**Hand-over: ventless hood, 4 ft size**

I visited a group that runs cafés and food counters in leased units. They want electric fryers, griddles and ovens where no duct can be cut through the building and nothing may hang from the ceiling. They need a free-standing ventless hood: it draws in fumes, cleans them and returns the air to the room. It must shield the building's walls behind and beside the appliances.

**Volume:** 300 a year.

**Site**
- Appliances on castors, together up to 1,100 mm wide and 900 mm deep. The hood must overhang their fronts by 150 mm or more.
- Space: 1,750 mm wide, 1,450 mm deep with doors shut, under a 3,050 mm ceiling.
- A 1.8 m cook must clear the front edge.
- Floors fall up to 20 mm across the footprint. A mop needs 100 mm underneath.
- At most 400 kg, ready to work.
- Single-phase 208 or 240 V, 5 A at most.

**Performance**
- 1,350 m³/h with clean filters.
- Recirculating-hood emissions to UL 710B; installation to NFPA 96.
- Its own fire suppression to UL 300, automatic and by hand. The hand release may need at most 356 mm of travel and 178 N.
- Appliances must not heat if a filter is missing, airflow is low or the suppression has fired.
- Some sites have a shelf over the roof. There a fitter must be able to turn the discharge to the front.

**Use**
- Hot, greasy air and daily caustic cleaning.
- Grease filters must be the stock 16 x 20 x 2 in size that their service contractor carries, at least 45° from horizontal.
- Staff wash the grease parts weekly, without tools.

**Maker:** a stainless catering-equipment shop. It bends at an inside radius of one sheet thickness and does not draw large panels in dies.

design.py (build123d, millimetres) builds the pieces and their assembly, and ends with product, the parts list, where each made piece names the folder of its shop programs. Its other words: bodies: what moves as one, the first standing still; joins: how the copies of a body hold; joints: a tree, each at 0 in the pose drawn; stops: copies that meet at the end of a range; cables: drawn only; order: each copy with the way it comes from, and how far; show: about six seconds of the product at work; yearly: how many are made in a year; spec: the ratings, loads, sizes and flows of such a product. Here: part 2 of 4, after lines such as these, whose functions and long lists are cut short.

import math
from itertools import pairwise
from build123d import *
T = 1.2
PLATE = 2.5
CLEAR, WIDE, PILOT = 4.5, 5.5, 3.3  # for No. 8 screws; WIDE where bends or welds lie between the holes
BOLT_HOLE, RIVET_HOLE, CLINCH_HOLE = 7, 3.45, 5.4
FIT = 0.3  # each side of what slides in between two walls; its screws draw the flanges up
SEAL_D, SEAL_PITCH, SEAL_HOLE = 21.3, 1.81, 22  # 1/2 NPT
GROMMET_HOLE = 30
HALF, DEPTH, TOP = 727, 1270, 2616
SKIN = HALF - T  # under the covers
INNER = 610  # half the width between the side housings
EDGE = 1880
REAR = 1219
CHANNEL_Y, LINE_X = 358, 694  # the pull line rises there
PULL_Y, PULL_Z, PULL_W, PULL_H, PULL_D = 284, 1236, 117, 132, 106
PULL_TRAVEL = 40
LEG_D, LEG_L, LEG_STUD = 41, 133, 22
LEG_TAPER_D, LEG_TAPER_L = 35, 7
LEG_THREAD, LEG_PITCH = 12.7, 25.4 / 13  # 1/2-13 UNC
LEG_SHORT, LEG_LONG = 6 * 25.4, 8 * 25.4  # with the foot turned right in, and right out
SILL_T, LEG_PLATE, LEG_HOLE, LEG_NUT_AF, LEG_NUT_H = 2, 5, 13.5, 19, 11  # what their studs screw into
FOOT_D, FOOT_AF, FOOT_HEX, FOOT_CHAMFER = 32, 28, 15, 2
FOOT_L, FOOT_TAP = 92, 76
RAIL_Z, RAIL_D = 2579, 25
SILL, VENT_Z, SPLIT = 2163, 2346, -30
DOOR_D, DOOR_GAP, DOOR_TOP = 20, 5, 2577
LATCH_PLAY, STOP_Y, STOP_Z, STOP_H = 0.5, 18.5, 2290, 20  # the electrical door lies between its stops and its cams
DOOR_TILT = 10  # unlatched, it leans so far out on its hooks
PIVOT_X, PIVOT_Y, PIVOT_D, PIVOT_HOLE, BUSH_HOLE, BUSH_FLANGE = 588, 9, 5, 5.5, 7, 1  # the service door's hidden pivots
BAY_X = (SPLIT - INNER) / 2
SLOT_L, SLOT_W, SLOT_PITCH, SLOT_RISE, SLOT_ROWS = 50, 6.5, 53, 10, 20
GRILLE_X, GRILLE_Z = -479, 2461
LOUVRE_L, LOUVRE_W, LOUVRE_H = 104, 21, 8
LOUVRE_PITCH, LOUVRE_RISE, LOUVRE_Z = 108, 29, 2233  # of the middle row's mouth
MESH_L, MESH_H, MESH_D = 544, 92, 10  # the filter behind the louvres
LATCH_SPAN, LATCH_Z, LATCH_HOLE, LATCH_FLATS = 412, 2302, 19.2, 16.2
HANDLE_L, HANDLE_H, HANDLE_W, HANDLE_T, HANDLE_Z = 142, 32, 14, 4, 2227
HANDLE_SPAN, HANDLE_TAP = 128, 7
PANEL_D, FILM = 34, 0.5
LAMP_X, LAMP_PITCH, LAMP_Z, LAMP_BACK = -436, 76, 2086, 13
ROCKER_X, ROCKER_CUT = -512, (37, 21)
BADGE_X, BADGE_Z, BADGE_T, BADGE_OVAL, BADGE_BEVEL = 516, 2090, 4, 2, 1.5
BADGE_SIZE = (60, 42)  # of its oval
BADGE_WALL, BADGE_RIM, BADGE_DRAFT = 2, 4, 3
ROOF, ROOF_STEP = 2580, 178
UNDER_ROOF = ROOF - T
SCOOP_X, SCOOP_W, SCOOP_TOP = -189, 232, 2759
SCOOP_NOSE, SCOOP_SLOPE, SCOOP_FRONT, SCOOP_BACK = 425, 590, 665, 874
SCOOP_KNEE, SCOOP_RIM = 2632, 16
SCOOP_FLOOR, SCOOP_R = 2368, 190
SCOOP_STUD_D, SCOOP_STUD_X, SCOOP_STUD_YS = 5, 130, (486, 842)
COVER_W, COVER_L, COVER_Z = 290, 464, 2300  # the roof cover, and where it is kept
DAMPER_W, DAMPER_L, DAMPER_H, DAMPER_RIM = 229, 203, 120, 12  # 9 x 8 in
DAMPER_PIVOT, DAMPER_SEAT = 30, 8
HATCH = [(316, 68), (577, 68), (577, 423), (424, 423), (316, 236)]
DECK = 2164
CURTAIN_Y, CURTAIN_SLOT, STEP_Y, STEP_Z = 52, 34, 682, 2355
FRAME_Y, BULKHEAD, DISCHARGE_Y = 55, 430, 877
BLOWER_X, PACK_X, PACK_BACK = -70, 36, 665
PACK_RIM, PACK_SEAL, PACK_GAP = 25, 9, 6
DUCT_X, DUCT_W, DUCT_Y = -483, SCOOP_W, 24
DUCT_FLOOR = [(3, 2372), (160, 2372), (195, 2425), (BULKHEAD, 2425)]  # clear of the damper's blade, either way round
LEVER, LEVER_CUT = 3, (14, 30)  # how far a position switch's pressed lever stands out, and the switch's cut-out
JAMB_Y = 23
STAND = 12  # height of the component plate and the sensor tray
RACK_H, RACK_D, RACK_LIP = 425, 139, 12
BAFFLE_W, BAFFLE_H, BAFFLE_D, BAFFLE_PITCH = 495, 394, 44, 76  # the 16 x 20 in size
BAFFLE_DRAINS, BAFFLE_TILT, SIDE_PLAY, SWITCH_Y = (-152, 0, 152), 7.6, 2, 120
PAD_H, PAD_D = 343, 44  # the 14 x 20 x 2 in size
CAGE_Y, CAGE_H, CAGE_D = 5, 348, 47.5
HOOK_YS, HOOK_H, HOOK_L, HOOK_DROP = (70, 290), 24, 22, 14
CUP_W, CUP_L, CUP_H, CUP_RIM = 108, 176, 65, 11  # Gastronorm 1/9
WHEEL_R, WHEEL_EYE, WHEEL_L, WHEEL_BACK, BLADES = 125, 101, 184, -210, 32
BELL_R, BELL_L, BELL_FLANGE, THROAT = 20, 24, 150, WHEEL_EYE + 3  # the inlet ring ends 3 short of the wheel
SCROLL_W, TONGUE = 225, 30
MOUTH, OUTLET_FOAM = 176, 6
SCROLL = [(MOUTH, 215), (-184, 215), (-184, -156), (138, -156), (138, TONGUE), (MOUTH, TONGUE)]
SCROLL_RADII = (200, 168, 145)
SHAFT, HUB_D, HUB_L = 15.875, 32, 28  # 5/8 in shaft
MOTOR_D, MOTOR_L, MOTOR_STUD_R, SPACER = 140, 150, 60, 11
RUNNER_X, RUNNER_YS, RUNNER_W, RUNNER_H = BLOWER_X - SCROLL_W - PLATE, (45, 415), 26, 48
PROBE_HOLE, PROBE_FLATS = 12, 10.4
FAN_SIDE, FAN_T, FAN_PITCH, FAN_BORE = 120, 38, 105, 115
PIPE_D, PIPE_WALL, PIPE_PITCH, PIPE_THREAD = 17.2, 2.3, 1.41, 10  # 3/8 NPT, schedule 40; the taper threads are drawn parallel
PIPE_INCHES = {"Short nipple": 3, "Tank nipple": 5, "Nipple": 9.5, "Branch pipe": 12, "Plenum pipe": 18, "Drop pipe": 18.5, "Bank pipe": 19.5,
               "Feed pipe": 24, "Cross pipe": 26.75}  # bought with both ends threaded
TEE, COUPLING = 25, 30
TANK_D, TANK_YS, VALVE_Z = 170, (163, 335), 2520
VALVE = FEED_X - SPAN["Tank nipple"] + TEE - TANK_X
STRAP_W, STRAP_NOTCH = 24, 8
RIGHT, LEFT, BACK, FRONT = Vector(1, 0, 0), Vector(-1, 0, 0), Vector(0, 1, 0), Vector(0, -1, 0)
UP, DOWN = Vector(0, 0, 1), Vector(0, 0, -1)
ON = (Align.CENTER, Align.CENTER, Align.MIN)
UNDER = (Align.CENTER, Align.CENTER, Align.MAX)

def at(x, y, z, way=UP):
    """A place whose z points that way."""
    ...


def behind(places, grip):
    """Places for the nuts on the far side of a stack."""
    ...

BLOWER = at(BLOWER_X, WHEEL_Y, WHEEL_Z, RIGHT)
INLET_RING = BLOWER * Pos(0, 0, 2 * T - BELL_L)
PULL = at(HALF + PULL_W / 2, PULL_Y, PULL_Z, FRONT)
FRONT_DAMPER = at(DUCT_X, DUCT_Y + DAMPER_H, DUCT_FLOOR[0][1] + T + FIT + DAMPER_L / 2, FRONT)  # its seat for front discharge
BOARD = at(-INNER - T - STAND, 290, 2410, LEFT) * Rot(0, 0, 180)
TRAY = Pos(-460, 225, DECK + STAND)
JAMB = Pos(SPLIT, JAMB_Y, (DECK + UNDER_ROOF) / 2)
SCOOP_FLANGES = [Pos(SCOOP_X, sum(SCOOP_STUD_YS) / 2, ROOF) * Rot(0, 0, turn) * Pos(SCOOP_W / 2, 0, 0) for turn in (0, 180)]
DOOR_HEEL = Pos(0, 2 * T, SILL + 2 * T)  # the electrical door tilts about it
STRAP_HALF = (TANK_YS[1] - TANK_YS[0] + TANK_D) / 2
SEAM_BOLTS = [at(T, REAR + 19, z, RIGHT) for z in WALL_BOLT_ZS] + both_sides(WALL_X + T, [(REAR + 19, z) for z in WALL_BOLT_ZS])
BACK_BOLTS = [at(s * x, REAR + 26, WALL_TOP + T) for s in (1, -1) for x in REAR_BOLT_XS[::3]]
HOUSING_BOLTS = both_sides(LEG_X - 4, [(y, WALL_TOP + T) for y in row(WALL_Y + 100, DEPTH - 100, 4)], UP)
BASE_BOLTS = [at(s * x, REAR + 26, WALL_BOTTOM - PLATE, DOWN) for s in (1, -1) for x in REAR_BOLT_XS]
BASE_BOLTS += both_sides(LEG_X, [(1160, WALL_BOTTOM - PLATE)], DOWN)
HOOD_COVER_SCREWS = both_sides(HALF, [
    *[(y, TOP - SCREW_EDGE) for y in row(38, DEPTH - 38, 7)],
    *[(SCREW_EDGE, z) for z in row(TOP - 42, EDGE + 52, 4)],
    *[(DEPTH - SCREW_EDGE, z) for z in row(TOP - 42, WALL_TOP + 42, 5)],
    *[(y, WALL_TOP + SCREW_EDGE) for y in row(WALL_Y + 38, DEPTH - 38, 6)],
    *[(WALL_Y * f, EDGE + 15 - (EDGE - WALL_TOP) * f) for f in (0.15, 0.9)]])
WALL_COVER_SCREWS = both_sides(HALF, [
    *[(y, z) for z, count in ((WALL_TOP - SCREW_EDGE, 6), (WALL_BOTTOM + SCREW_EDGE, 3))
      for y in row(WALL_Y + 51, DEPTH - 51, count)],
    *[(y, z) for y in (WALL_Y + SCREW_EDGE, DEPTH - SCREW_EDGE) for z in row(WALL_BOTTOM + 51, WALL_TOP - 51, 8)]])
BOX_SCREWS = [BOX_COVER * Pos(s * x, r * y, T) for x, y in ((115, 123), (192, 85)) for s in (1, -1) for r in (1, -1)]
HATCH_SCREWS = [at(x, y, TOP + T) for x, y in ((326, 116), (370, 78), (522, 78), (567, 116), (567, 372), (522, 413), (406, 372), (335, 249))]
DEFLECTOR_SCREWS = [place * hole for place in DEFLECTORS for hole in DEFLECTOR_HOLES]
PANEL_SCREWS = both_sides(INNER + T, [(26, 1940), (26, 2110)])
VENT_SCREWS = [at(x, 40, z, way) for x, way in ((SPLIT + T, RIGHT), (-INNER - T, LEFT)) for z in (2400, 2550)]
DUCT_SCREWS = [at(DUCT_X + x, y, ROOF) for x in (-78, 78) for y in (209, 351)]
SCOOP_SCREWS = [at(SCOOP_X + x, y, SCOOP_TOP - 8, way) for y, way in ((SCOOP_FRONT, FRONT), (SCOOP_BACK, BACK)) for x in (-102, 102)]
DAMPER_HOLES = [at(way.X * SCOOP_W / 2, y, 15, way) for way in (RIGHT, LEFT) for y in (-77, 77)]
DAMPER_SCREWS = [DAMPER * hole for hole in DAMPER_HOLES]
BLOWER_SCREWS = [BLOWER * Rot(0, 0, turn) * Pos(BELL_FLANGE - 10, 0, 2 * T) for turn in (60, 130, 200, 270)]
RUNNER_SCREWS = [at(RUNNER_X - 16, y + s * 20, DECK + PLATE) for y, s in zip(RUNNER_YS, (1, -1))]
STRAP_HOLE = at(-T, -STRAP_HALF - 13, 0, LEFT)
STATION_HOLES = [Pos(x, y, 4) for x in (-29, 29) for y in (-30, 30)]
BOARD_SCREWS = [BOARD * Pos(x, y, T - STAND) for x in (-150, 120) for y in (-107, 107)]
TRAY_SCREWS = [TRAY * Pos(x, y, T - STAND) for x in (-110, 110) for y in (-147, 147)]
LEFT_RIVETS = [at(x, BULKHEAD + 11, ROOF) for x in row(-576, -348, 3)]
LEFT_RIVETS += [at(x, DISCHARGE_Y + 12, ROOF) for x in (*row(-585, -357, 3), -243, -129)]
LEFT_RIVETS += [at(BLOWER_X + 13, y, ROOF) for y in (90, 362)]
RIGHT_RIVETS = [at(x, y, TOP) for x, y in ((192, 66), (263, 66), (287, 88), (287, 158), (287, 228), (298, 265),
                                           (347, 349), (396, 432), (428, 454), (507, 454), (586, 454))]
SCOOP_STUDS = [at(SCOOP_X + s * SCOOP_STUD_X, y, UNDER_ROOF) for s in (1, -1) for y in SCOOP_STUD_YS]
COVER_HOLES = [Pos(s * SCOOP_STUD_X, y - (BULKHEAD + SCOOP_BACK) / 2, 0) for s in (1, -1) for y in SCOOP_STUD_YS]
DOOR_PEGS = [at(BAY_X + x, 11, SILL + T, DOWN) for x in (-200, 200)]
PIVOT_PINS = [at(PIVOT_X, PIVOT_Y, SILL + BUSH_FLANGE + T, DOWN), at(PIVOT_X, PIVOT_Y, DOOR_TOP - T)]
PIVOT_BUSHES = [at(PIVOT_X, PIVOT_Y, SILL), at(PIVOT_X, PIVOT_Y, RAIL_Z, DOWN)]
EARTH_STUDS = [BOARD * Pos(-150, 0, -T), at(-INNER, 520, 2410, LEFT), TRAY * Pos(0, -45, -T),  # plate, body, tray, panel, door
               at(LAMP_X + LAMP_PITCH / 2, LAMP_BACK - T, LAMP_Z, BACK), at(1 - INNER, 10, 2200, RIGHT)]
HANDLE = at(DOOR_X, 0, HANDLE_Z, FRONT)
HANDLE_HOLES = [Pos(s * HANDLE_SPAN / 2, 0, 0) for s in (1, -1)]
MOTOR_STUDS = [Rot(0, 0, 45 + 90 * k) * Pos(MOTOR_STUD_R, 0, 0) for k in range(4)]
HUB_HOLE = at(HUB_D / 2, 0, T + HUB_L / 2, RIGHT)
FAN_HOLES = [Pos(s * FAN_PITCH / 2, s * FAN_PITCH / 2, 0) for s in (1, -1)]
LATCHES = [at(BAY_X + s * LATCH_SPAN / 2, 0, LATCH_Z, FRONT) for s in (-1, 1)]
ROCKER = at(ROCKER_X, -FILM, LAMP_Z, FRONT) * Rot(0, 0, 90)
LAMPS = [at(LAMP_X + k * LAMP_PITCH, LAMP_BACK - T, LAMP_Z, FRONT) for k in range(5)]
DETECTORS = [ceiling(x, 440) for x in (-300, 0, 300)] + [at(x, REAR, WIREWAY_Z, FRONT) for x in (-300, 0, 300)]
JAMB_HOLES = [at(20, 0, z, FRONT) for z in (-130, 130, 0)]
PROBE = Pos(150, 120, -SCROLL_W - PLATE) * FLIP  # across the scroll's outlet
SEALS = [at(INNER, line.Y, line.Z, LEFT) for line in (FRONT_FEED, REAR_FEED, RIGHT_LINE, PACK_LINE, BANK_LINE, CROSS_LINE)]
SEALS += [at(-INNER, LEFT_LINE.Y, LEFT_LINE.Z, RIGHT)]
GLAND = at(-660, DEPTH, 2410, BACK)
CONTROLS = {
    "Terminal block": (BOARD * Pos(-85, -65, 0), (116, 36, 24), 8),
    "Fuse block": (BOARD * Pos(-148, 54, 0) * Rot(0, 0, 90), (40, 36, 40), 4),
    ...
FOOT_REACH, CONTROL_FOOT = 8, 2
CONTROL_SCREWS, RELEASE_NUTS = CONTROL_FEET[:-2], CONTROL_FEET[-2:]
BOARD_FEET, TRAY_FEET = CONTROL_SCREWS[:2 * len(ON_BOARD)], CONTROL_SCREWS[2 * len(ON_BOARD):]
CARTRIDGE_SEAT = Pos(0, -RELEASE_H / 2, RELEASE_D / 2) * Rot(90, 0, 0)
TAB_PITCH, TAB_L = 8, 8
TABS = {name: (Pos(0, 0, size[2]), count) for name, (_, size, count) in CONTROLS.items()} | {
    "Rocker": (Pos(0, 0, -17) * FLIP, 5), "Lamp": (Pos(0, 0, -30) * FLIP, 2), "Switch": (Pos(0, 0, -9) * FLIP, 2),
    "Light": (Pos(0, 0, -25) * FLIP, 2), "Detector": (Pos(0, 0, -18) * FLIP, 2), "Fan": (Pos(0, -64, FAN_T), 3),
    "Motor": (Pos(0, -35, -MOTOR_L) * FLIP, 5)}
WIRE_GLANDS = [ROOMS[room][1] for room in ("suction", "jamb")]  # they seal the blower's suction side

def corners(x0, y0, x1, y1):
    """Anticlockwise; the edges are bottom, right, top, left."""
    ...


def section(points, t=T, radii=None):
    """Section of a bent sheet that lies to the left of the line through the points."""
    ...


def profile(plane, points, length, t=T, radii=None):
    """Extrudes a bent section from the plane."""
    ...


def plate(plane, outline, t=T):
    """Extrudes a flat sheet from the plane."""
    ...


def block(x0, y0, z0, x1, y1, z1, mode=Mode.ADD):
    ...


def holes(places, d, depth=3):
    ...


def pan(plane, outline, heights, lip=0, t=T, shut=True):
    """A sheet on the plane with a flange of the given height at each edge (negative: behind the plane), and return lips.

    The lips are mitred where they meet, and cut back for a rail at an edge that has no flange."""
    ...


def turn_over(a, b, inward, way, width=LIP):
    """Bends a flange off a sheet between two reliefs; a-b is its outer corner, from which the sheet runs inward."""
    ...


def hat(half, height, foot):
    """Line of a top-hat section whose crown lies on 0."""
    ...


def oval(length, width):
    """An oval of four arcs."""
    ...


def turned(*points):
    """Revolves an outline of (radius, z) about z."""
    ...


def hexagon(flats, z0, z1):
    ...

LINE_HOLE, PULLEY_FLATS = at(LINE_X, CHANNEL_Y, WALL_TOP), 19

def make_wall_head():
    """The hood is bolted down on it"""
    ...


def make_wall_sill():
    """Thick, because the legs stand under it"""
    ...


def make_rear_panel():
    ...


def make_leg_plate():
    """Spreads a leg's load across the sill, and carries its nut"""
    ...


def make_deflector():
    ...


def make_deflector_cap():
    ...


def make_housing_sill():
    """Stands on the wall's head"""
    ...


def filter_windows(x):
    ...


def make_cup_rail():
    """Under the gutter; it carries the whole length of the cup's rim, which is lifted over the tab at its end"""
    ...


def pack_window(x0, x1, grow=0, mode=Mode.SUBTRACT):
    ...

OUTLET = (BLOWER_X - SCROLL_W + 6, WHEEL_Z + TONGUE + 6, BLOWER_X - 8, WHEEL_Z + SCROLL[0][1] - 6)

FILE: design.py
def make_jamb():
    """Carries the service door's catches and switch"""
    height = UNDER_ROOF - DECK
    with BuildPart() as jamb:
        profile(Plane.XY.offset(-height / 2), [(0, FRAME_Y - JAMB_Y), (0, 0), (38, 0)], height)
        holes(JAMB_HOLES, 16)
        holes([JAMB.inverse() * screw for screw in VENT_SCREWS[:2]], WIDE)
    return jamb.part


def make_door_stop():
    """Behind each end of the electrical door"""
    with BuildPart() as stop:
        profile(Plane.XY.offset(-STOP_H / 2), [(0, 22), (0, 0), (15, 0)], STOP_H)
    return stop.part


def make_door_hook():
    """Reaches over a door stop; its barb holds the unlatched door until that is lifted by 6"""
    shut = DOOR_HEEL * Rot(-DOOR_TILT, 0, 0) * DOOR_HEEL.inverse()
    tip, root = [(shut * Pos(0, STOP_Y + T, STOP_Z + STOP_H / 2 + z)).position for z in (-6, 10)]
    front, back, top = 4, root.Y + 8, root.Z + 20
    with BuildPart() as hook:
        plate(Plane.YZ, [(front, root.Z), (root.Y, root.Z), (tip.Y, tip.Z), (back, tip.Z), (back, top), (front, top)])
    return hook.part


def make_top_rail():
    with BuildPart() as rail:
        pan(Plane.XZ, corners(-INNER, RAIL_Z, INNER, TOP), [8 - RAIL_D, -DOOR_D, -RAIL_D, -DOOR_D], shut=False)
        holes(PIVOT_BUSHES[1:], BUSH_HOLE)
    return rail.part


def make_left_roof():
    with BuildPart() as roof:
        pan(Plane.XY.offset(UNDER_ROOF), corners(-INNER, RAIL_D, ROOF_STEP, REAR), [TOP - UNDER_ROOF] * 4)
        half = SCOOP_W / 2 + 0.5
        block(SCOOP_X - half, BULKHEAD + T, ROOF - 5, SCOOP_X + half, SCOOP_BACK + 0.5, ROOF + 5, Mode.SUBTRACT)
        holes(SCOOP_STUDS, SCOOP_STUD_D)
        holes(DUCT_SCREWS, WIDE)
        holes(LEFT_RIVETS, RIVET_HOLE)
        holes([at(-INNER, y, ROOF + 18, RIGHT) for y in (214, 1025)], 12)  # plug welds
    return roof.part


def make_right_roof():
    with BuildPart() as roof:
        pan(Plane.XY.offset(TOP), corners(ROOF_STEP, RAIL_D, INNER, REAR), [ROOF - TOP] * 3 + [ROOF - TOP - 16])
        with BuildSketch(Plane.XY.offset(TOP)):
            Polygon(*HATCH, align=None)
            offset(amount=-20, kind=Kind.INTERSECTION)
        extrude(amount=-T, mode=Mode.SUBTRACT)
        holes(HATCH_SCREWS, PILOT)
        holes(RIGHT_RIVETS, RIVET_HOLE)
    return roof.part


def make_hatch():
    with BuildPart() as hatch:
        with BuildSketch(Plane.XY.offset(TOP)):
            Polygon(*HATCH, align=None)
            fillet(vertices(), 3)
        extrude(amount=T)
        holes(HATCH_SCREWS, CLEAR)
    return hatch.part


# ---- Front ----

def make_control_panel():
    with BuildPart() as panel:
        pan(Plane.XZ, corners(FIT - INNER, EDGE, INNER - FIT, SILL), [CURTAIN_SLOT - CURTAIN_Y + T, -PANEL_D, -PANEL_D, -PANEL_D])
        with Locations(ROCKER):
            Box(*ROCKER_CUT, 6, mode=Mode.SUBTRACT)
        holes(LAMPS, 30, LAMP_BACK)
        holes(PANEL_SCREWS, PILOT)
        holes(DOOR_PEGS, 7)
        holes(PIVOT_BUSHES[:1], BUSH_HOLE)
    return panel.part


def make_overlay():
    with BuildPart() as overlay:
        with BuildSketch(Plane.XZ):
            with Locations((0, (EDGE + SILL) / 2)):
                RectangleRounded(2 * INNER - 22, SILL - EDGE - 16, 6)
            with Locations(*[(lamp.position.X, LAMP_Z) for lamp in LAMPS]):
                add(oval(27, 19), mode=Mode.SUBTRACT)
            with Locations((ROCKER_X, LAMP_Z)):
                Rectangle(ROCKER_CUT[1] + 1, ROCKER_CUT[0] + 2, mode=Mode.SUBTRACT)
        extrude(amount=FILM)
    return overlay.part


def make_lamp_plate():
    """Holds the lamps behind the overlay's windows"""
    with BuildPart() as lamp_plate:
        profile(Plane.XY.offset(LAMP_Z - 20).shift_origin((LAMPS[2].position.X, LAMP_BACK, LAMP_Z - 20)), hat(2 * LAMP_PITCH + 26, LAMP_BACK - T, 18), 40)
        holes(LAMPS, 16)
        holes(EARTH_STUDS[3:4], 4)
    return lamp_plate.part


def make_badge():
    with BuildPart() as badge:
        with BuildSketch() as shield:
            with BuildLine():
                ThreePointArc((47, 11), (0, 31), (-47, 11))
                SagittaArc((-47, 11), (0, -32), -6)
                SagittaArc((0, -32), (47, 11), -6)
            make_face()
            fillet(vertices(), 2)
        extrude(amount=BADGE_T, taper=BADGE_DRAFT)
        chamfer(badge.edges().group_by(Axis.Z)[-1], BADGE_BEVEL)
        with BuildSketch(Plane.XY.offset(BADGE_T)):
            add(oval(*BADGE_SIZE))
        extrude(amount=BADGE_OVAL, taper=BADGE_DRAFT)
        chamfer(badge.edges().group_by(Axis.Z)[-1], BADGE_BEVEL / 2)
        with BuildSketch():  # cored from behind
            add(shield.sketch)
            offset(amount=-BADGE_RIM, kind=Kind.INTERSECTION)
            fillet(vertices(), 2)
        extrude(amount=BADGE_T - BADGE_WALL, taper=2 * BADGE_DRAFT, mode=Mode.SUBTRACT)
        with BuildSketch(Plane.XY.offset(BADGE_T - BADGE_WALL)):
            add(oval(*[size - 2 * BADGE_RIM for size in BADGE_SIZE]))
        extrude(amount=BADGE_OVAL, taper=30, mode=Mode.SUBTRACT)
        floors = badge.faces().filter_by(Plane.XY).filter_by(lambda face: face.normal_at().Z < 0).sort_by(Axis.Z)[1:]
        fillet([edge for floor in floors for edge in floor.outer_wire().edges()], BADGE_WALL / 3)
    return badge.part

def grille():
    """Middle (x, z) and length of each slot; every other row is staggered and ends in half slots."""
    short = SLOT_L - SLOT_PITCH / 2
    even = [(k * SLOT_PITCH, SLOT_L) for k in (-1.5, -0.5, 0.5, 1.5)]
    odd = [(k * SLOT_PITCH, SLOT_L) for k in (-1, 0, 1)] + [(k * SLOT_PITCH, short) for k in (-1.75, 1.75)]
    return [(GRILLE_X + x, GRILLE_Z + ((SLOT_ROWS - 1) / 2 - k) * SLOT_RISE, length) for k in range(SLOT_ROWS) for x, length in (odd if k % 2 else even)]


def make_vent_panel():
    with BuildPart() as panel:
        pan(Plane.XZ, corners(FIT - INNER, VENT_Z, SPLIT - FIT, DOOR_TOP), [LATCH_PLAY - DOOR_D, -50, -DOOR_D, -50], shut=False)
        with BuildSketch(Plane.XZ):
            for length in {length for _, _, length in grille()}:
                with Locations(*[(x, z) for x, z, long in grille() if long == length]):
                    SlotOverall(length, SLOT_W)
        extrude(amount=-T, mode=Mode.SUBTRACT)
        holes(VENT_SCREWS, PILOT)
    return panel.part


LOUVRES = [at(BAY_X + i * LOUVRE_PITCH, 0, LOUVRE_Z + j * LOUVRE_RISE, FRONT) for j in (-1, 0, 1) for i in range(-2, 3)]
DOOR_OUTLINE = corners(1 - INNER, SILL, SPLIT - 1, VENT_Z - 4)

def latch_holes():
    with BuildSketch() as hole:
        Circle(LATCH_HOLE / 2)
        Rectangle(2 * LATCH_HOLE, LATCH_FLATS, mode=Mode.INTERSECT)
    extrude([latch * hole.face() for latch in LATCHES], -T, mode=Mode.SUBTRACT)


LOUVRE_R = (LOUVRE_W ** 2 + LOUVRE_H ** 2) / (2 * LOUVRE_H) - 2 * T  # of a hood's crown, which runs out in a root radius of two thicknesses


def louvre(depth):
    """All that lies so deep under a louvre's outer face: a rounded hood with quarter-round ends, open along y = 0."""
    root, half, slope = 2 * T + depth, LOUVRE_L / 2 - LOUVRE_W, math.asin(LOUVRE_W / (LOUVRE_R + 2 * T))
    crown, knee, toe = (0, LOUVRE_H - depth), (LOUVRE_W - root * math.sin(slope), 2 * T - root * math.cos(slope)), (LOUVRE_W, -depth)
    with BuildPart() as hood:
        with BuildSketch(Plane.YZ) as arch:
            with BuildLine():
                RadiusArc(crown, knee, LOUVRE_R - depth)
                RadiusArc(knee, toe, -root)
                Polyline(toe, (LOUVRE_W, -T - depth), (0, -T - depth), crown)
            make_face()
        extrude(amount=half, both=True)
        for s in (1, -1):
            revolve(Pos(s * half, 0, 0) * arch.sketch, Axis((s * half, 0, 0), (0, 0, -s)), 90)
    return hood.part


def make_electrical_door():
    with BuildPart() as hood:
        add(louvre(0) - louvre(T))
        extrude(hood.faces().sort_by(Axis.Y)[0], T)  # its lip, over the mouth
    with BuildPart() as door:
        pan(Plane.XZ, DOOR_OUTLINE, [LATCH_PLAY - STOP_Y] * 4, shut=False)
        latch_holes()
        holes(DOOR_PEGS + EARTH_STUDS[4:], 4)
        with BuildSketch(mode=Mode.PRIVATE) as window:
            SlotOverall(LOUVRE_L, 2 * LOUVRE_W)
            Rectangle(LOUVRE_L, LOUVRE_W, align=(Align.CENTER, Align.MAX), mode=Mode.SUBTRACT)
        extrude([place * window.face() for place in LOUVRES], -T, mode=Mode.SUBTRACT)
        with Locations(*LOUVRES):
            add(hood.part)
    return door.part


def make_service_door():
    with BuildPart() as door:
        pan(Plane.XZ, corners(SPLIT + DOOR_GAP, SILL + BUSH_FLANGE, INNER - 2, DOOR_TOP), [-DOOR_D] * 4)
        holes(PIVOT_PINS, PIVOT_HOLE)
        holes([HANDLE * hole for hole in HANDLE_HOLES], CLEAR)
    return door.part


def make_component_plate():
    """In the left housing"""
    with BuildPart() as board:
        profile(Plane(BOARD * Location(Plane.YZ.offset(-178))), hat(96, STAND, 20), 356)
        holes(BOARD_SCREWS, WIDE)
        holes(BOARD_FEET, PILOT, 4)
        holes(EARTH_STUDS[:1], 4)
    return board.part


def make_sensor_tray():
    """Behind the electrical door"""
    with BuildPart() as tray:
        profile(Plane(TRAY * Location(Plane.YZ.offset(-130))), hat(136, STAND, 20), 260)
        holes(TRAY_SCREWS, WIDE)
        holes(TRAY_FEET, PILOT, 4)
        holes(EARTH_STUDS[2:3], 4)
    return tray.part


# ---- Outlets ----

def make_right_scoop_side():
    x, rim, mouth = SCOOP_X + SCOOP_W / 2, ROOF + SCOOP_RIM, BULKHEAD + 2
    with BuildPart() as side:
        with BuildSketch(Plane.YZ.offset(x - T)):
            Polygon((mouth, SCOOP_FLOOR), (SCOOP_BACK, SCOOP_FLOOR), (SCOOP_BACK, SCOOP_TOP), (SCOOP_FRONT, SCOOP_TOP),
                    (SCOOP_FRONT, SCOOP_KNEE + 6), (SCOOP_SLOPE - 10, rim), (mouth, rim), align=None)
            fillet(vertices().sort_by_distance((SCOOP_BACK, SCOOP_FLOOR))[0], SCOOP_R + T)
        extrude(amount=T)
        for y, inward in ((SCOOP_FRONT + T, BACK), (SCOOP_BACK - T, FRONT)):
            turn_over((x, y, SCOOP_KNEE + 14), (x, y, SCOOP_TOP), inward, LEFT)
        holes(SCOOP_SCREWS, PILOT)
        holes(DAMPER_SCREWS, WIDE)
    return side.part


def make_left_scoop_side():
    return mirror(make_right_scoop_side(), Plane.YZ.offset(SCOOP_X))


def make_scoop_front():
    line = [(SCOOP_FRONT, SCOOP_TOP), (SCOOP_FRONT, SCOOP_KNEE), (SCOOP_SLOPE, ROOF + T), (SCOOP_NOSE, ROOF + T)]
    with BuildPart() as front:
        profile(Plane.YZ.offset(SCOOP_X - SCOOP_W / 2 + T), line, SCOOP_W - 2 * T)
        holes(SCOOP_SCREWS, CLEAR)
    return front.part


def make_scoop_back():
    line = [(BULKHEAD + 2, SCOOP_FLOOR), (SCOOP_BACK, SCOOP_FLOOR), (SCOOP_BACK, SCOOP_TOP)]
    with BuildPart() as back:
        profile(Plane.YZ.offset(SCOOP_X - SCOOP_W / 2 + T), line, SCOOP_W - 2 * T, radii=[SCOOP_R])
        holes(SCOOP_SCREWS, CLEAR)
    return back.part


def make_scoop_flange():
    half, width = sum(SCOOP_STUD_YS) / 2 - SCOOP_NOSE - 6, 28
    with BuildPart() as flange:
        profile(Plane.XZ.offset(-half), [(0, SCOOP_RIM), (0, 0), (width, 0)], 2 * half)
        chamfer(flange.edges().filter_by(Axis.Z).group_by(Axis.X)[-1], 14)
        chamfer(flange.edges().filter_by(Axis.X).group_by(Axis.Z)[-1], 7)
        holes([SCOOP_FLANGES[0].inverse() * stud for stud in SCOOP_STUDS[:2]], SCOOP_STUD_D + 1)
    return flange.part


def make_roof_cover():
    """For front discharge it takes the scoop's place on the roof studs; until then it is kept on the hood's back"""
    with BuildPart() as cover:
        with BuildSketch():
            RectangleRounded(COVER_W, COVER_L, 6)
        extrude(amount=T)
        holes(COVER_HOLES, SCOOP_STUD_D + 1)
    return cover.part


def make_right_duct_side():
    """The roof is the front duct's lid, and its floor rises over the motor. For front discharge the damper is moved
    from the scoop into its mouth, with the same four screws"""
    x, (front, bottom) = DUCT_X + DUCT_W / 2, DUCT_FLOOR[0]
    with BuildPart() as side:
        profile(Plane.XZ.offset(-BULKHEAD), [(x, bottom), (x, UNDER_ROOF), (x - 50, UNDER_ROOF)], BULKHEAD - DUCT_Y)
        block(x - T, front, bottom, x, DUCT_Y, DOOR_TOP - 4 * T)  # reaches into the vent panel
        with BuildSketch(Plane.YZ.offset(x)):
            Polygon(*DUCT_FLOOR[1:], (BULKHEAD, bottom), align=None)
        extrude(amount=T, dir=LEFT, mode=Mode.SUBTRACT)
        holes(DUCT_SCREWS, PILOT)
        holes([FRONT_DAMPER * hole for hole in DAMPER_HOLES], WIDE)
    return side.part


def make_left_duct_side():
    return mirror(make_right_duct_side(), Plane.YZ.offset(DUCT_X))


def make_duct_floor():
    with BuildPart() as floor:
        profile(Plane.YZ.offset(DUCT_X - DUCT_W / 2 + T), DUCT_FLOOR, DUCT_W - 2 * T)
    return floor.part


# ---- Blower ----

def make_scroll():
    with BuildPart() as scroll:
        profile(Plane.XY.offset(-SCROLL_W), SCROLL, SCROLL_W - T, radii=[*SCROLL_RADII, T])
    return scroll.part


def scroll_side(z, t):
    """Stands 6 proud of the scroll, for the seam."""
    grow = [(0, 6), (-6, 6), (-6, -6), (6, -6), (6, -6), (0, -6)]
    outline = [Vector(p) + Vector(g) for p, g in zip(SCROLL, grow)]
    with BuildPart() as side:
        with BuildSketch(Plane.XY.offset(z)):
            Polygon(*outline, align=None)
            for corner, radius in zip(outline[1:], SCROLL_RADII):
                fillet(vertices().sort_by_distance(corner)[0], radius + 6)
        extrude(amount=-t)
    return side.part


def make_inlet_side():
    with BuildPart() as side:
        add(scroll_side(0, T))
        holes([Pos()], 2 * WHEEL_R + 6)
        holes([BLOWER.inverse() * screw for screw in BLOWER_SCREWS], CLINCH_HOLE, 4)
    return side.part


def make_inlet_ring():
    """Bell mouth that leads the air into the wheel's eye; its flange lies on the blower wall, at the top of its z."""
    with BuildPart() as bell:
        revolve(Plane.XZ * section([(BELL_FLANGE, BELL_L), (THROAT, BELL_L), (THROAT, T), (WHEEL_EYE, T)], radii=[BELL_R - T, 2 * T]), Axis.Z)
        holes([INLET_RING.inverse() * screw for screw in BLOWER_SCREWS], CLEAR)
    return bell.part


def make_blower_foot():
    """Under the blower's centre of gravity; it slides in on the deck, and spans it from front flange to fan wall."""
    with BuildPart() as foot:
        line = [(RUNNER_X - RUNNER_W, DECK), (RUNNER_X, DECK), (RUNNER_X, DECK + RUNNER_H)]
        profile(Plane.XZ.offset(-RUNNER_YS[1]), line, RUNNER_YS[1] - RUNNER_YS[0], PLATE)
        holes(RUNNER_SCREWS, WIDE)
    return foot.part


def make_motor_side():
    with BuildPart() as side:
        add(scroll_side(-SCROLL_W, PLATE))
        holes([Pos(0, 0, -SCROLL_W)], SHAFT + 3)
        holes([Pos(0, 0, -SCROLL_W) * stud for stud in MOTOR_STUDS], CLEAR)
        with BuildSketch(Plane(PROBE)):
            Circle(PROBE_HOLE / 2)
            Rectangle(PROBE_FLATS, PROBE_HOLE, mode=Mode.INTERSECT)  # keeps the probe facing the flow
        extrude(amount=-PLATE, mode=Mode.SUBTRACT)
    return side.part


# ---- Filters ----

def make_cage():
    """Hangs in the rack's slots by two hooks at each end; their noses climb into the slots, and their throats draw it home."""
    top, front, throat = CAGE_Y + CAGE_H, CAGE_D - RACK_D, -RACK_D - T - 2 * FIT
    line = [(CAGE_Y + 14, front), (CAGE_Y, front), (CAGE_Y, -RACK_D), (top, -RACK_D), (top, front), (top - 14, front)]
    with BuildPart() as cage:
        profile(Plane.YZ.offset(-BAFFLE_W / 2), line, BAFFLE_W)
        for way in (RIGHT, LEFT):
            x = way.X * BAFFLE_W / 2
            for y in HOOK_YS:
                turn_over((x, y, T - RACK_D), (x, y + HOOK_H, T - RACK_D), -way, DOWN, HOOK_L)
                barb = [(y, throat), (y - HOOK_DROP, throat - 5), (y - HOOK_DROP, throat - 8), (y, T - RACK_D - HOOK_L)]
                plate(Plane.YZ.offset(x - T * (x > 0)), barb)
        with BuildSketch(Plane.XY.offset(-RACK_D)):
            filter_windows(0)
        extrude(amount=T, mode=Mode.SUBTRACT)
    return cage.part


# ---- Tank straps ----

def make_tank_strap():
    """Goes round both tanks and keeps them from tipping; hooked in at the back, and screwed at the front from the tank bay."""
    y = STRAP_HALF
    with BuildPart() as strap:
        line = [(0, -y - 21), (0, -y), (-TANK_D, -y), (-TANK_D, y), (12, y)]
        profile(Plane.XY.offset(-STRAP_W / 2), line, STRAP_W, radii=[T, TANK_D / 2, TANK_D / 2])
        block(-1, y - 1, -STRAP_W, T + 0.5, y + 3, STRAP_NOTCH - STRAP_W / 2, Mode.SUBTRACT)
        holes([STRAP_HOLE], WIDE)
    return strap.part


# ---- Bought parts ----

def tabs(name):
    place, count = TABS[name]
    with Locations(place), GridLocations(TAB_PITCH, 0, count, 1):
        Box(0.8, 4.8, TAB_L, align=ON)


def snap_in(hole, head, height, depth, panel=T):
    """A round body whose head lies on the panel at z = 0, with a barb behind it."""
    r = hole / 2
    turned((0, height), (head / 2 - 0.5, height), (head / 2, height - 0.5), (head / 2, 0), (r - 0.1, 0), (r - 0.1, -panel),
           (r + 0.4, -panel - 0.3), (r - 0.1, -panel - 5), (r - 0.1, -depth), (0, -depth))


def pan_screw(d, length, height, point):
    with BuildPart() as screw:
        turned((0, height), (2.5, height), (4, height / 2), (4, 0), (d / 2, 0), (d / 2, point - length), (d / 2 - point / 2, -length), (0, -length))
        for turn in (0, 90):
            with Locations(Pos(0, 0, height) * Rot(0, 0, turn)):
                Box(4, 0.9, 1.8, align=UNDER, mode=Mode.SUBTRACT)
    return screw.part


def nut(d, flats, height):
    with BuildPart() as part:
        hexagon(flats, 0, height)
        Hole(d / 2)
    return part.part


def ring(bore, outside, height):
    with BuildPart() as part:
        Cylinder(outside / 2, height, align=ON)
        Hole(bore / 2)
    return part.part


def stud(d, length):
    with BuildPart() as part:
        Cylinder(d / 2, length, align=ON)
    return part.part


def make_bolt():
    with BuildPart() as bolt:
        hexagon(10, 0, 4)
        Cylinder(3, 16, align=UNDER)
    return bolt.part


def make_set_screw():
    with BuildPart() as screw:
        Cylinder(3, 10, align=UNDER)
    return screw.part


def make_rivet():
    with BuildPart() as rivet:
        turned((0, 1.3), (2, 1.1), (3.35, 0.45), (3.35, 0), (1.6, 0), (1.6, -2 * T), (2.3, -2 * T - 0.6), (1.7, -6), (0, -6))
    return rivet.part


def make_clinch_nut():
    with BuildPart() as part:
        turned((2, -0.9), (2.7, -0.9), (2.7, 0), (3.95, 0), (3.95, 2), (2, 2))
    return part.part


def make_grommet():
    with BuildPart() as grommet:
        snap_in(GROMMET_HOLE, GROMMET_HOLE + 4, 2, 9)
        Hole(GROMMET_HOLE / 2 - 2)
    return grommet.part


def make_tap():
    with BuildPart() as tap:
        snap_in(6.5, 11, 2, 10)
        Cylinder(2.5, 14, align=ON)
        Hole(1.25)
    return tap.part


def make_flow_probe():
    """One barb gives the total pressure and the other the static one."""
    with BuildPart() as probe:
        snap_in(PROBE_HOLE, 24, 6, SCROLL_W / 2, PLATE)
        with GridLocations(PROBE_FLATS + 3.8, 0, 2, 1):
            Box(4, 2 * PROBE_HOLE, SCROLL_W, align=UNDER, mode=Mode.SUBTRACT)
        with GridLocations(0, 12, 1, 2):
            Cylinder(2.5, 18, align=ON)
    return probe.part


def make_pivot_pin():
    with BuildPart() as pin:
        Cylinder(PIVOT_HOLE / 2 + 0.04, T, align=ON)  # its clinching ring
        Cylinder(PIVOT_D / 2, 8, align=ON)
    return pin.part


def make_pivot_bush():
    with BuildPart() as bush:
        snap_in(BUSH_HOLE, 11, BUSH_FLANGE, 7)
        Hole(PIVOT_D / 2 + 0.2)
    return bush.part


def bulkhead_fitting(bore, d=SEAL_D, flats=27, height=14):
    with BuildPart() as fitting:
        hexagon(flats, 0, height)
        Cylinder(d / 2, 10, align=UNDER)
        Hole(bore / 2)
    return fitting.part


def make_leg():
    """The foot runs on the stud's lower end; the tube's hollow above the foot is left out"""
    r, bore, roof, tip = LEG_THREAD / 2, FOOT_D / 2 + 0.2, FOOT_L - LEG_SHORT, 2 - LEG_L
    with BuildPart() as leg:
        turned((0, tip), (r, tip), (r, roof), (bore, roof), (bore, -LEG_L), (LEG_TAPER_D / 2, -LEG_L), (LEG_D / 2, LEG_TAPER_L - LEG_L),
               (LEG_D / 2, 0), (r, 0), (r, LEG_STUD - 1.5), (r - 1.5, LEG_STUD), (0, LEG_STUD))
    return leg.part


def make_foot():
    with BuildPart() as foot:
        turned((0, 0), (FOOT_D / 2 - FOOT_CHAMFER, 0), (FOOT_D / 2, FOOT_CHAMFER), (FOOT_D / 2, FOOT_L), (0, FOOT_L))
        holes([Pos(0, 0, FOOT_L)], LEG_THREAD, FOOT_TAP)
        with BuildSketch():
            Circle(FOOT_D)
            RegularPolygon(FOOT_AF / 2, 6, major_radius=False, mode=Mode.SUBTRACT)
        extrude(amount=FOOT_HEX, mode=Mode.SUBTRACT)
    return foot.part


def make_handle():
    end, foot, heel = HANDLE_L / 2, HANDLE_SPAN / 2 - 5, 7
    with BuildPart() as handle:
        with BuildSketch(Plane.XZ):
            with BuildLine():
                ThreePointArc((end, HANDLE_T), (0, HANDLE_H), (-end, HANDLE_T))
                Polyline((-end, HANDLE_T), (-end, 0), (-foot, 0), (-foot, heel))
                ThreePointArc((-foot, heel), (0, HANDLE_H - HANDLE_T), (foot, heel))
                Polyline((foot, heel), (foot, 0), (end, 0), (end, HANDLE_T))
            make_face()
        extrude(amount=HANDLE_W / 2, both=True)
        holes(HANDLE_HOLES, 4, HANDLE_TAP)
    return handle.part


def make_latch_barrel():
    with BuildPart() as barrel:
        Cylinder(9.5, DOOR_D - 0.2, align=UNDER)
        Box(20, 16, 2 * DOOR_D, mode=Mode.INTERSECT)
        turned((0, 0), (14, 0), (14, 2), (11, 4), (0, 4))
        Hole(7.05)
    return barrel.part


def make_latch_cam():
    with BuildPart() as cam:
        with Locations((0, 0, 4)):
            Cylinder(7, DOOR_D + 4, align=UNDER)
            Box(2.4, 15, 3, align=UNDER, mode=Mode.SUBTRACT)  # for a screwdriver
        reach = VENT_Z + 8 - LATCH_Z
        with BuildSketch(Plane.XY.offset(-DOOR_D)):
            SlotCenterPoint((0, reach / 2 - 4), (0, reach - 8), 16)
        extrude(amount=-2)
        hexagon(8, -DOOR_D - 6, -DOOR_D)
    return cam.part

def make_rocker_housing():
    x, y = ROCKER_CUT[0] / 2, ROCKER_CUT[1] / 2
    with BuildPart() as housing:
        Box(42, 25, 2.2, align=ON)
        chamfer(housing.edges().group_by(Axis.Z)[-1], 0.6)
        Box(2 * x - 0.2, 2 * y - 0.2, 17, align=UNDER)
        with BuildSketch(Plane.XZ):  # snap wedges
            Polygon((x - 0.2, -T - FILM), (x + 0.6, -T - FILM - 0.6), (x - 0.2, -11), align=None)
            mirror(about=Plane.YZ)
        extrude(amount=5, both=True)
        block(1.5 - x, 1.5 - y, -7, x - 1.5, y - 1.5, 3, Mode.SUBTRACT)
        holes([at(0, 0, 1, FRONT)], 2.1, y - 0.5)
        tabs("Rocker")
    return housing.part


def make_rocker():
    r, y = ROCKER_CUT[0] / 2 - 1.8, ROCKER_CUT[1] / 2
    with BuildPart() as rocker:
        with BuildSketch(Plane.XZ):
            Circle(r)
            Polygon((0, 2), (-r, 2), (-r, -2), (r, -2), (r, 7), align=None, mode=Mode.INTERSECT)
        extrude(amount=y - 1.7, both=True)
        Cylinder(1, 2 * y - 1.2, rotation=(90, 0, 0))
    return rocker.part


def make_lamp():
    with BuildPart() as lamp:
        snap_in(16, 28, LAMP_BACK - T - 2 * FIT, 30)
        tabs("Lamp")
    return lamp.part


def make_floodlight():
    with BuildPart() as light:
        snap_in(40, 58, 5, 25)
        tabs("Light")
    return light.part

def make_position_switch():
    """Drawn pressed. Its lever is hinged at the end from which a filter comes, and leads it in like a ramp."""
    width, length = LEVER_CUT
    with BuildPart() as switch:
        Box(width + 4, length + 6, 1.5, align=ON)
        Box(width - 0.2, length - 0.2, 14, align=UNDER)
        for s in (1, -1):  # snap wedges
            plate(Plane.YZ.offset(-4), [(s * (length / 2 - 0.2), -T), (s * (length / 2 + 0.5), -T - 0.4), (s * (length / 2 - 0.2), -8)], 8)
        plate(Plane.YZ.offset(-4), [(-15, 1.5), (15, 1.5), (15, LEVER), (11, LEVER)], 8)
        tabs("Switch")
    return switch.part


def make_door_switch():
    with BuildPart() as switch:
        snap_in(16, 19, 1.5, 14)
        tabs("Switch")
        Cylinder(3, JAMB_Y - T, align=ON)  # its long plunger reaches the door's skin
    return switch.part


def make_catch():
    with BuildPart() as catch:
        snap_in(16, 20, JAMB_Y - T, 14)
    return catch.part


def make_detector():
    with BuildPart() as detector:
        hexagon(27, 0, 8)
        Cylinder(8, 90, align=ON)
        Cylinder(SEAL_D / 2, 18, align=UNDER)
        tabs("Detector")
    return detector.part


def control(name):
    length, width, height = CONTROLS[name][1]
    with BuildPart() as unit:
        with BuildSketch():
            SlotOverall(length + 4 * FOOT_REACH, 2 * FOOT_REACH)
            with GridLocations(length + 2 * FOOT_REACH, 0, 2, 1):
                Circle(CLEAR / 2, mode=Mode.SUBTRACT)
        extrude(amount=CONTROL_FOOT)
        if name.endswith("sensor"):  # a diaphragm case with a hose barb to each side of the diaphragm
            Cylinder(length / 2, height, align=ON)
            with Locations((0, 24, height), (0, -24, height)):
                Cylinder(2.5, 10, align=ON)
        else:
            Box(length, width, height, align=ON)
        tabs(name)
    return unit.part


def make_motor():
    with BuildPart() as motor:
        Cylinder(MOTOR_D / 2, MOTOR_L, align=UNDER)
        chamfer(motor.edges().group_by(Axis.Z)[0], 10)
        with Locations(*MOTOR_STUDS):
            Cylinder(2, SPACER + 9, align=ON)
        holes([Pos()], SHAFT + 0.05, 40)
        holes([Pos(0, 0, -30)], 30.2, 10.1)
        tabs("Motor")
    return motor.part


def make_motor_shaft():
    with BuildPart() as shaft:
        with Locations((0, 0, -40)):
            Cylinder(SHAFT / 2 - 0.01, 105, align=ON)
            Cylinder(15, 20, align=ON)  # its bearing
        block(SHAFT / 2 - 1, -10, 20, 10, 10, 70, Mode.SUBTRACT)  # flat for the set screw
    return shaft.part


def make_wheel():
    """Its blades are curved forward, the way it turns."""
    with BuildPart() as wheel:
        with BuildSketch(Plane.XY.offset(T), mode=Mode.PRIVATE) as blade:
            with BuildLine():
                SagittaArc((WHEEL_EYE + 1, 0), (WHEEL_R - 1, -8), 4)
                offset(amount=T / 2)
            make_face()
        extrude([place * blade.sketch.face() for place in PolarLocations(0, BLADES)], WHEEL_L - T, dir=UP)
        turned((SHAFT / 2, T - PLATE), (WHEEL_R, T - PLATE), (WHEEL_R, T), (HUB_D / 2, T), (HUB_D / 2, T + HUB_L), (SHAFT / 2, T + HUB_L))
        turned((WHEEL_EYE, WHEEL_L), (WHEEL_R, WHEEL_L), (WHEEL_R, WHEEL_L + T), (WHEEL_EYE, WHEEL_L + T))
        holes([HUB_HOLE], 6, HUB_D / 2 - 3)
    return wheel.part


def make_pack_gasket():
    """At its free height; the pack slides along it and flattens it by a third. Its hollow is left out"""
    with BuildPart() as gasket:
        pack_window(PACK_X + T, PACK_X + T + PACK_SEAL, 12, Mode.ADD)
        pack_window(PACK_X, PACK_X + T + PACK_SEAL)
    return gasket.part


def make_outlet_gasket():
    """At its free thickness; the scroll's mouth squeezes it by a third."""
    x0, z0, x1, z1 = OUTLET
    with BuildPart() as gasket:
        block(x0 - 14, BULKHEAD - OUTLET_FOAM, z0 - 14, BLOWER_X, BULKHEAD, z1 + 14)
        block(x0, BULKHEAD - OUTLET_FOAM, z0, x1, BULKHEAD, z1, Mode.SUBTRACT)
    return gasket.part


def make_fan_frame():
    with BuildPart() as frame:
        with BuildSketch():
            RectangleRounded(FAN_SIDE, FAN_SIDE, 6)
            with Locations((0, -64)):
                Rectangle(20, 10)
            Circle(FAN_BORE / 2, mode=Mode.SUBTRACT)
        extrude(amount=FAN_T)
        Cylinder(32, 5, align=ON)
        Box(FAN_SIDE, 6, 5, align=ON)
        Cylinder(3, 20, align=ON)
        holes(FAN_HOLES, 4.3, FAN_T)
        tabs("Fan")
    return frame.part


def make_fan_rotor():
    with BuildPart() as rotor:
        with Locations((0, 0, 21.4)):
            Cylinder(32, 32)
            with PolarLocations(42, 5):
                Box(24, 34, 1.5, rotation=(40, 0, 0))
        holes([Pos()], 6.1, 20.1)
    return rotor.part


def make_damper():
    """Shut, its blade fills the throat and lies on two seat strips, one under it and one over it."""
    x, y = DAMPER_W / 2 - DAMPER_RIM, DAMPER_L / 2 - DAMPER_RIM
    with BuildPart() as damper:
        Box(DAMPER_W, DAMPER_L, DAMPER_H, align=ON)
        chamfer(damper.edges().filter_by(Axis.Z), T)
        for z0, z1 in ((0, DAMPER_PIVOT - T), (DAMPER_PIVOT + T, 96), (98, DAMPER_H)):
            block(T - DAMPER_W / 2, T - DAMPER_L / 2, z0, DAMPER_W / 2 - T, DAMPER_L / 2 - T, z1, Mode.SUBTRACT)
        Box(2 * x, 2 * y, DAMPER_H, align=ON, mode=Mode.SUBTRACT)
        for s in (1, -1):
            block(-x, s * (y + T), DAMPER_PIVOT + s * T / 2, x, s * (y - DAMPER_SEAT), DAMPER_PIVOT + s * 1.5 * T)
        holes([at(0, 0, DAMPER_PIVOT, RIGHT)], 6.2, DAMPER_W)
        holes(DAMPER_HOLES, PILOT)
    return damper.part


def make_damper_blade():
    with BuildPart() as blade:
        Box(DAMPER_W - 2 * (DAMPER_RIM + FIT), T, DAMPER_L - 2 * (DAMPER_RIM + FIT))
        Cylinder(3, DAMPER_W, rotation=(0, 90, 0))
    return blade.part


def make_mesh_filter():
    """Keeps grease and dust off the controls, the motor and the fans."""
    with BuildPart() as mesh:
        Box(MESH_L, MESH_H, MESH_D, align=UNDER)
        with GridLocations(LOUVRE_PITCH, 0, 5, 1):
            Box(LOUVRE_L, MESH_H - 8, MESH_D, align=UNDER, mode=Mode.SUBTRACT)
    return mesh.part


def make_baffle():
    """The slots' turned-in edges make two rows of channels that interlock: no straight line passes, and the air turns twice."""
    skin, slot, edge = 0.6, 26, 24
    with BuildPart() as baffle:
        block(-BAFFLE_W / 2, 0, -BAFFLE_D, BAFFLE_W / 2, BAFFLE_H, 0)
        chamfer(baffle.edges().filter_by(Axis.X), 1.5)
        block(skin - BAFFLE_W / 2, 1.5, skin - BAFFLE_D, BAFFLE_W / 2 - skin, BAFFLE_H - 1.5, -skin, Mode.SUBTRACT)
        for z, depth, count in ((0, -edge, 6), (-BAFFLE_D, edge, 5)):
            for grow, mode in ((2 * skin, Mode.ADD), (0, Mode.SUBTRACT)):
                with BuildSketch(Plane.XY.offset(z)):
                    with Locations((0, BAFFLE_H / 2)), GridLocations(BAFFLE_PITCH, 0, count, 1):
                        SlotOverall(BAFFLE_H - 50 + grow, slot + grow, rotation=90)
                extrude(amount=depth, mode=mode)
        holes([at(x, 0, -7, BACK) for x in BAFFLE_DRAINS], 10)
        with Locations((0, BAFFLE_H / 2, 0)), GridLocations(BAFFLE_W - 45, 0, 2, 1):  # bail handles
            Box(5, 100, 30, align=ON)
            Box(5, 90, 25, align=ON, mode=Mode.SUBTRACT)
    return baffle.part


def make_grease_cup():
    width, length, skin = CUP_W - 2 * CUP_RIM, CUP_L - 2 * CUP_RIM, 0.8
    with BuildPart() as cup:
        with BuildSketch():
            RectangleRounded(CUP_W, CUP_L, 8)
        extrude(amount=skin)
        for inset, mode in ((0, Mode.ADD), (skin, Mode.SUBTRACT)):
            for z, taper in ((skin, 0), (skin + inset - CUP_H, 10)):
                with BuildSketch(Plane.XY.offset(z)):
                    RectangleRounded(width - 2 * inset - taper, length - 2 * inset - taper, 16 - inset)
            loft(mode=mode)
    return cup.part


def make_pre_filter():
    y0, z1 = CAGE_Y + T, CAGE_D - RACK_D - T
    with BuildPart() as pad:
        block(-BAFFLE_W / 2, y0, z1 - PAD_D, BAFFLE_W / 2, y0 + PAD_H, z1)
        chamfer(pad.edges().filter_by(Axis.X), T)
        with Locations((0, y0 + PAD_H / 2, z1)), GridLocations(30, 0, 15, 1):
            Box(22, PAD_H - 50, PAD_D, align=UNDER, mode=Mode.SUBTRACT)  # pleats
    return pad.part


def make_filter_pack():
    x0, x1, top = PACK_X + T + PACK_GAP, ROOF_STEP - 0.1, UNDER_ROOF - 2
    with BuildPart() as pack:
        block(x0, FRAME_Y, DECK, x1, PACK_BACK, top)
        chamfer(pack.edges().filter_by(Axis.Z).group_by(Axis.Y)[-1], 6)  # leads it in past the gasket
        with Locations((x0, (FRAME_Y + PACK_BACK) / 2, (DECK + top) / 2)), GridLocations(0, 28, 1, 20):
            Box(300, 20, top - DECK - 56, mode=Mode.SUBTRACT)  # pleats
        block(x0 - 11, FRAME_Y - LEVER, DECK, x1 + 17, FRAME_Y, top - 16)  # gasket
        block(x0 - 28, FRAME_Y - LEVER - 2, DECK, x1 + 17, FRAME_Y - LEVER, top - 16)  # front plate, which presses the switch
        block(100, FRAME_Y - 30, 2300, 112, FRAME_Y, 2420)
        block(100, FRAME_Y - 25, 2306, 112, FRAME_Y - LEVER - 2, 2414, Mode.SUBTRACT)  # handle
    return pack.part


def make_tank():
    r, port = TANK_D / 2, VALVE_Z - DECK
    with BuildPart() as tank:
        turned((0, 0), (r, 0), (r, 270), (24, 300), (16, 300), (16, port + 30), (0, port + 30))
        with Locations((0, 0, port)):
            Box(2 * VALVE, 32, 32)
        turned_room = Plane.XZ * Face(Wire.make_polygon([(0, 2), (r - 2, 2), (r - 2, 269), (23, 298), (6, 298), (6, port + 6), (0, port + 6)]))
        revolve(turned_room, Axis.Z, mode=Mode.SUBTRACT)
        holes([at(VALVE, 0, port, RIGHT)], PIPE_D, PIPE_THREAD + 3)
        holes([at(VALVE, 0, port, RIGHT)], 11, VALVE)
    return tank.part


def make_cartridge():
    with BuildPart() as cartridge:
        turned((0, -12), (8, -12), (8, 0), (12, 0), (12, 12), (32, 36), (32, 210), (22, 222), (0, 222))
    return cartridge.part


def make_release():
    with BuildPart() as release:
        add(control("Release"))
        holes([CARTRIDGE_SEAT], 16, 15)
    return release.part


def pipe(name):
    return ring(PIPE_D - 2 * PIPE_WALL, PIPE_D, 25.4 * PIPE_INCHES[name])


def pipe_fitting(*ways):
    """A tee or an elbow, with a socket each way."""
    mouths = [at(*(way * TEE), way) for way in ways]
    with BuildPart() as fitting:
        Box(26, 26, 26)
        with Locations(*mouths):
            Cylinder(12.5, TEE, align=UNDER)
        holes(mouths, PIPE_D, PIPE_THREAD + 2)
        holes(mouths, 12, TEE + 7)
    return fitting.part


def nozzle(swivel):
    with BuildPart() as tip:
        turned((0, 0), (7, 0), (7, 32), (5, 36), (0, 36))
        Hole(1.5)
    with BuildPart() as part:
        Cylinder(PIPE_D / 2, PIPE_THREAD, align=UNDER)
        hexagon(22, 0, 14)
        turned((0, 14), (10, 14), (10, 22), (8, 24), (0, 24))
        Hole(3)
        add(Pos(0, 0, 20) * Rot(0, -swivel, 0) * tip.part)
    return part.part


def make_pipe_cap():
    with BuildPart() as cap:
        hexagon(22, -PIPE_THREAD, 6)
        holes([Pos(0, 0, -PIPE_THREAD)], PIPE_D, PIPE_THREAD + 2)
    return cap.part


def corner_pulley(reach):
    """The line comes in along z, and leaves along y at the reach under the seat."""
    with BuildPart() as pulley:
        hexagon(27, -20, 0)
        Cylinder(10, reach, align=UNDER)
        block(-10, -8, -reach - 6, 10, 26, 22 - reach)
        block(-3, -3, -reach - 3, 3, 26, 10 - reach, Mode.SUBTRACT)
        holes([Pos()], 6, reach)
    return pulley.part


def make_wall_pulley():
    with BuildPart() as pulley:
        Cylinder(SEAL_D / 2, 3 * T + 14, align=ON)
        Box(PULLEY_FLATS, SEAL_D, 40, mode=Mode.INTERSECT)
        Hole(3)
        add(corner_pulley(SKIN - T - LINE_X))
    return pulley.part


def make_box_pulley():
    with BuildPart() as pulley:
        add(corner_pulley(PULL_W / 2 - T))
        holes([Pos()], SEAL_D, 17)
    return pulley.part


def make_pull_station():
    with BuildPart() as station:
        turned((0, 0), (57, 0), (57, 2), (55, 4), (21, 4), (19, 16), (0, 16))
        with BuildSketch(Plane.YZ.offset(43)):  # guards beside the handle
            Polygon((-34, 0), (34, 0), (28, 30), (-28, 30), align=None)
            fillet(vertices().group_by(Axis.Y)[-1], 14)
        extrude(amount=7)
        mirror(about=Plane.YZ)
        holes(STATION_HOLES, CLEAR, 5)
        Hole(5.1)
    return station.part


def make_pull_handle():
    with BuildPart() as handle:
        turned((0, -PULL_TRAVEL - 3), (7, -PULL_TRAVEL - 3), (7, -PULL_TRAVEL), (5, -PULL_TRAVEL), (5, 16), (19, 16), (19, 26), (16, 29), (0, 29))
        with BuildSketch(Plane.XY.offset(18)):
            with Locations((0, -20)):
                RectangleRounded(82, 50, 8)
            with Locations((0, -21.5)):
                RectangleRounded(70, 35, 5, mode=Mode.SUBTRACT)
        extrude(amount=8)
    return handle.part


WHEEL = BLOWER * Pos(0, 0, WHEEL_BACK)
SET_SCREW = WHEEL * at(SHAFT / 2 - 1 + 10, 0, T + HUB_L / 2, RIGHT)  # on the shaft's flat; its thread-locking patch is left out
SHEET_SCREWS = {
    "Hood cover screw": HOOD_COVER_SCREWS, "Wall cover screw": WALL_COVER_SCREWS, "Box screw": BOX_SCREWS, "Hatch screw": HATCH_SCREWS,
    "Deflector screw": DEFLECTOR_SCREWS, "Panel screw": PANEL_SCREWS, "Vent screw": VENT_SCREWS, "Duct screw": DUCT_SCREWS,
    "Scoop screw": SCOOP_SCREWS + DAMPER_SCREWS, "Foot screw": RUNNER_SCREWS,
    "Station screw": [PULL * hole for hole in STATION_HOLES], "Plate screw": BOARD_SCREWS + TRAY_SCREWS, "Control screw": CONTROL_SCREWS}
HOOD_BOLTS = HOUSING_BOLTS + BACK_BOLTS
BOLTS = SEAM_BOLTS + BASE_BOLTS + HOOD_BOLTS
NUTS = behind(SEAM_BOLTS, 2 * T) + behind(BASE_BOLTS[:-2], PLATE + T) + behind(BASE_BOLTS[-2:], PLATE + SILL_T) + behind(HOOD_BOLTS, 2 * T)
LOCKNUTS = behind(DETECTORS[3:] + [GLAND] + WIRE_GLANDS, T)
DETECTOR_NUTS, SEAL_NUTS = behind(DETECTORS[:3], T), behind(SEALS, T)

if __name__ == "__main__":
    screw, bolt, rivet = pan_screw(4.2, 9.5, 3.5, 3.4), make_bolt(), make_rivet()
    nut_m4, nut_m6, locknut, stud_m4 = nut(4, 7, 5), nut(6, 10, 7), nut(SEAL_D, 27, 4), stud(4, 10)
    rear_panel, leg_plate, leg, foot = make_rear_panel(), make_leg_plate(), make_leg(), make_foot()
    wall_head, wall_sill, housing_sill = make_wall_head(), make_wall_sill(), make_housing_sill()
    deflector, deflector_cap, cup_rail = make_deflector(), make_deflector_cap(), make_cup_rail()
    baffle, cage, pad = make_baffle(), make_cage(), make_pre_filter()
    scoop_flange, strap = make_scoop_flange(), make_tank_strap()
    tank, tee, elbow, nipple = make_tank(), pipe_fitting(RIGHT, LEFT, UP), pipe_fitting(RIGHT, UP), pipe("Nipple")
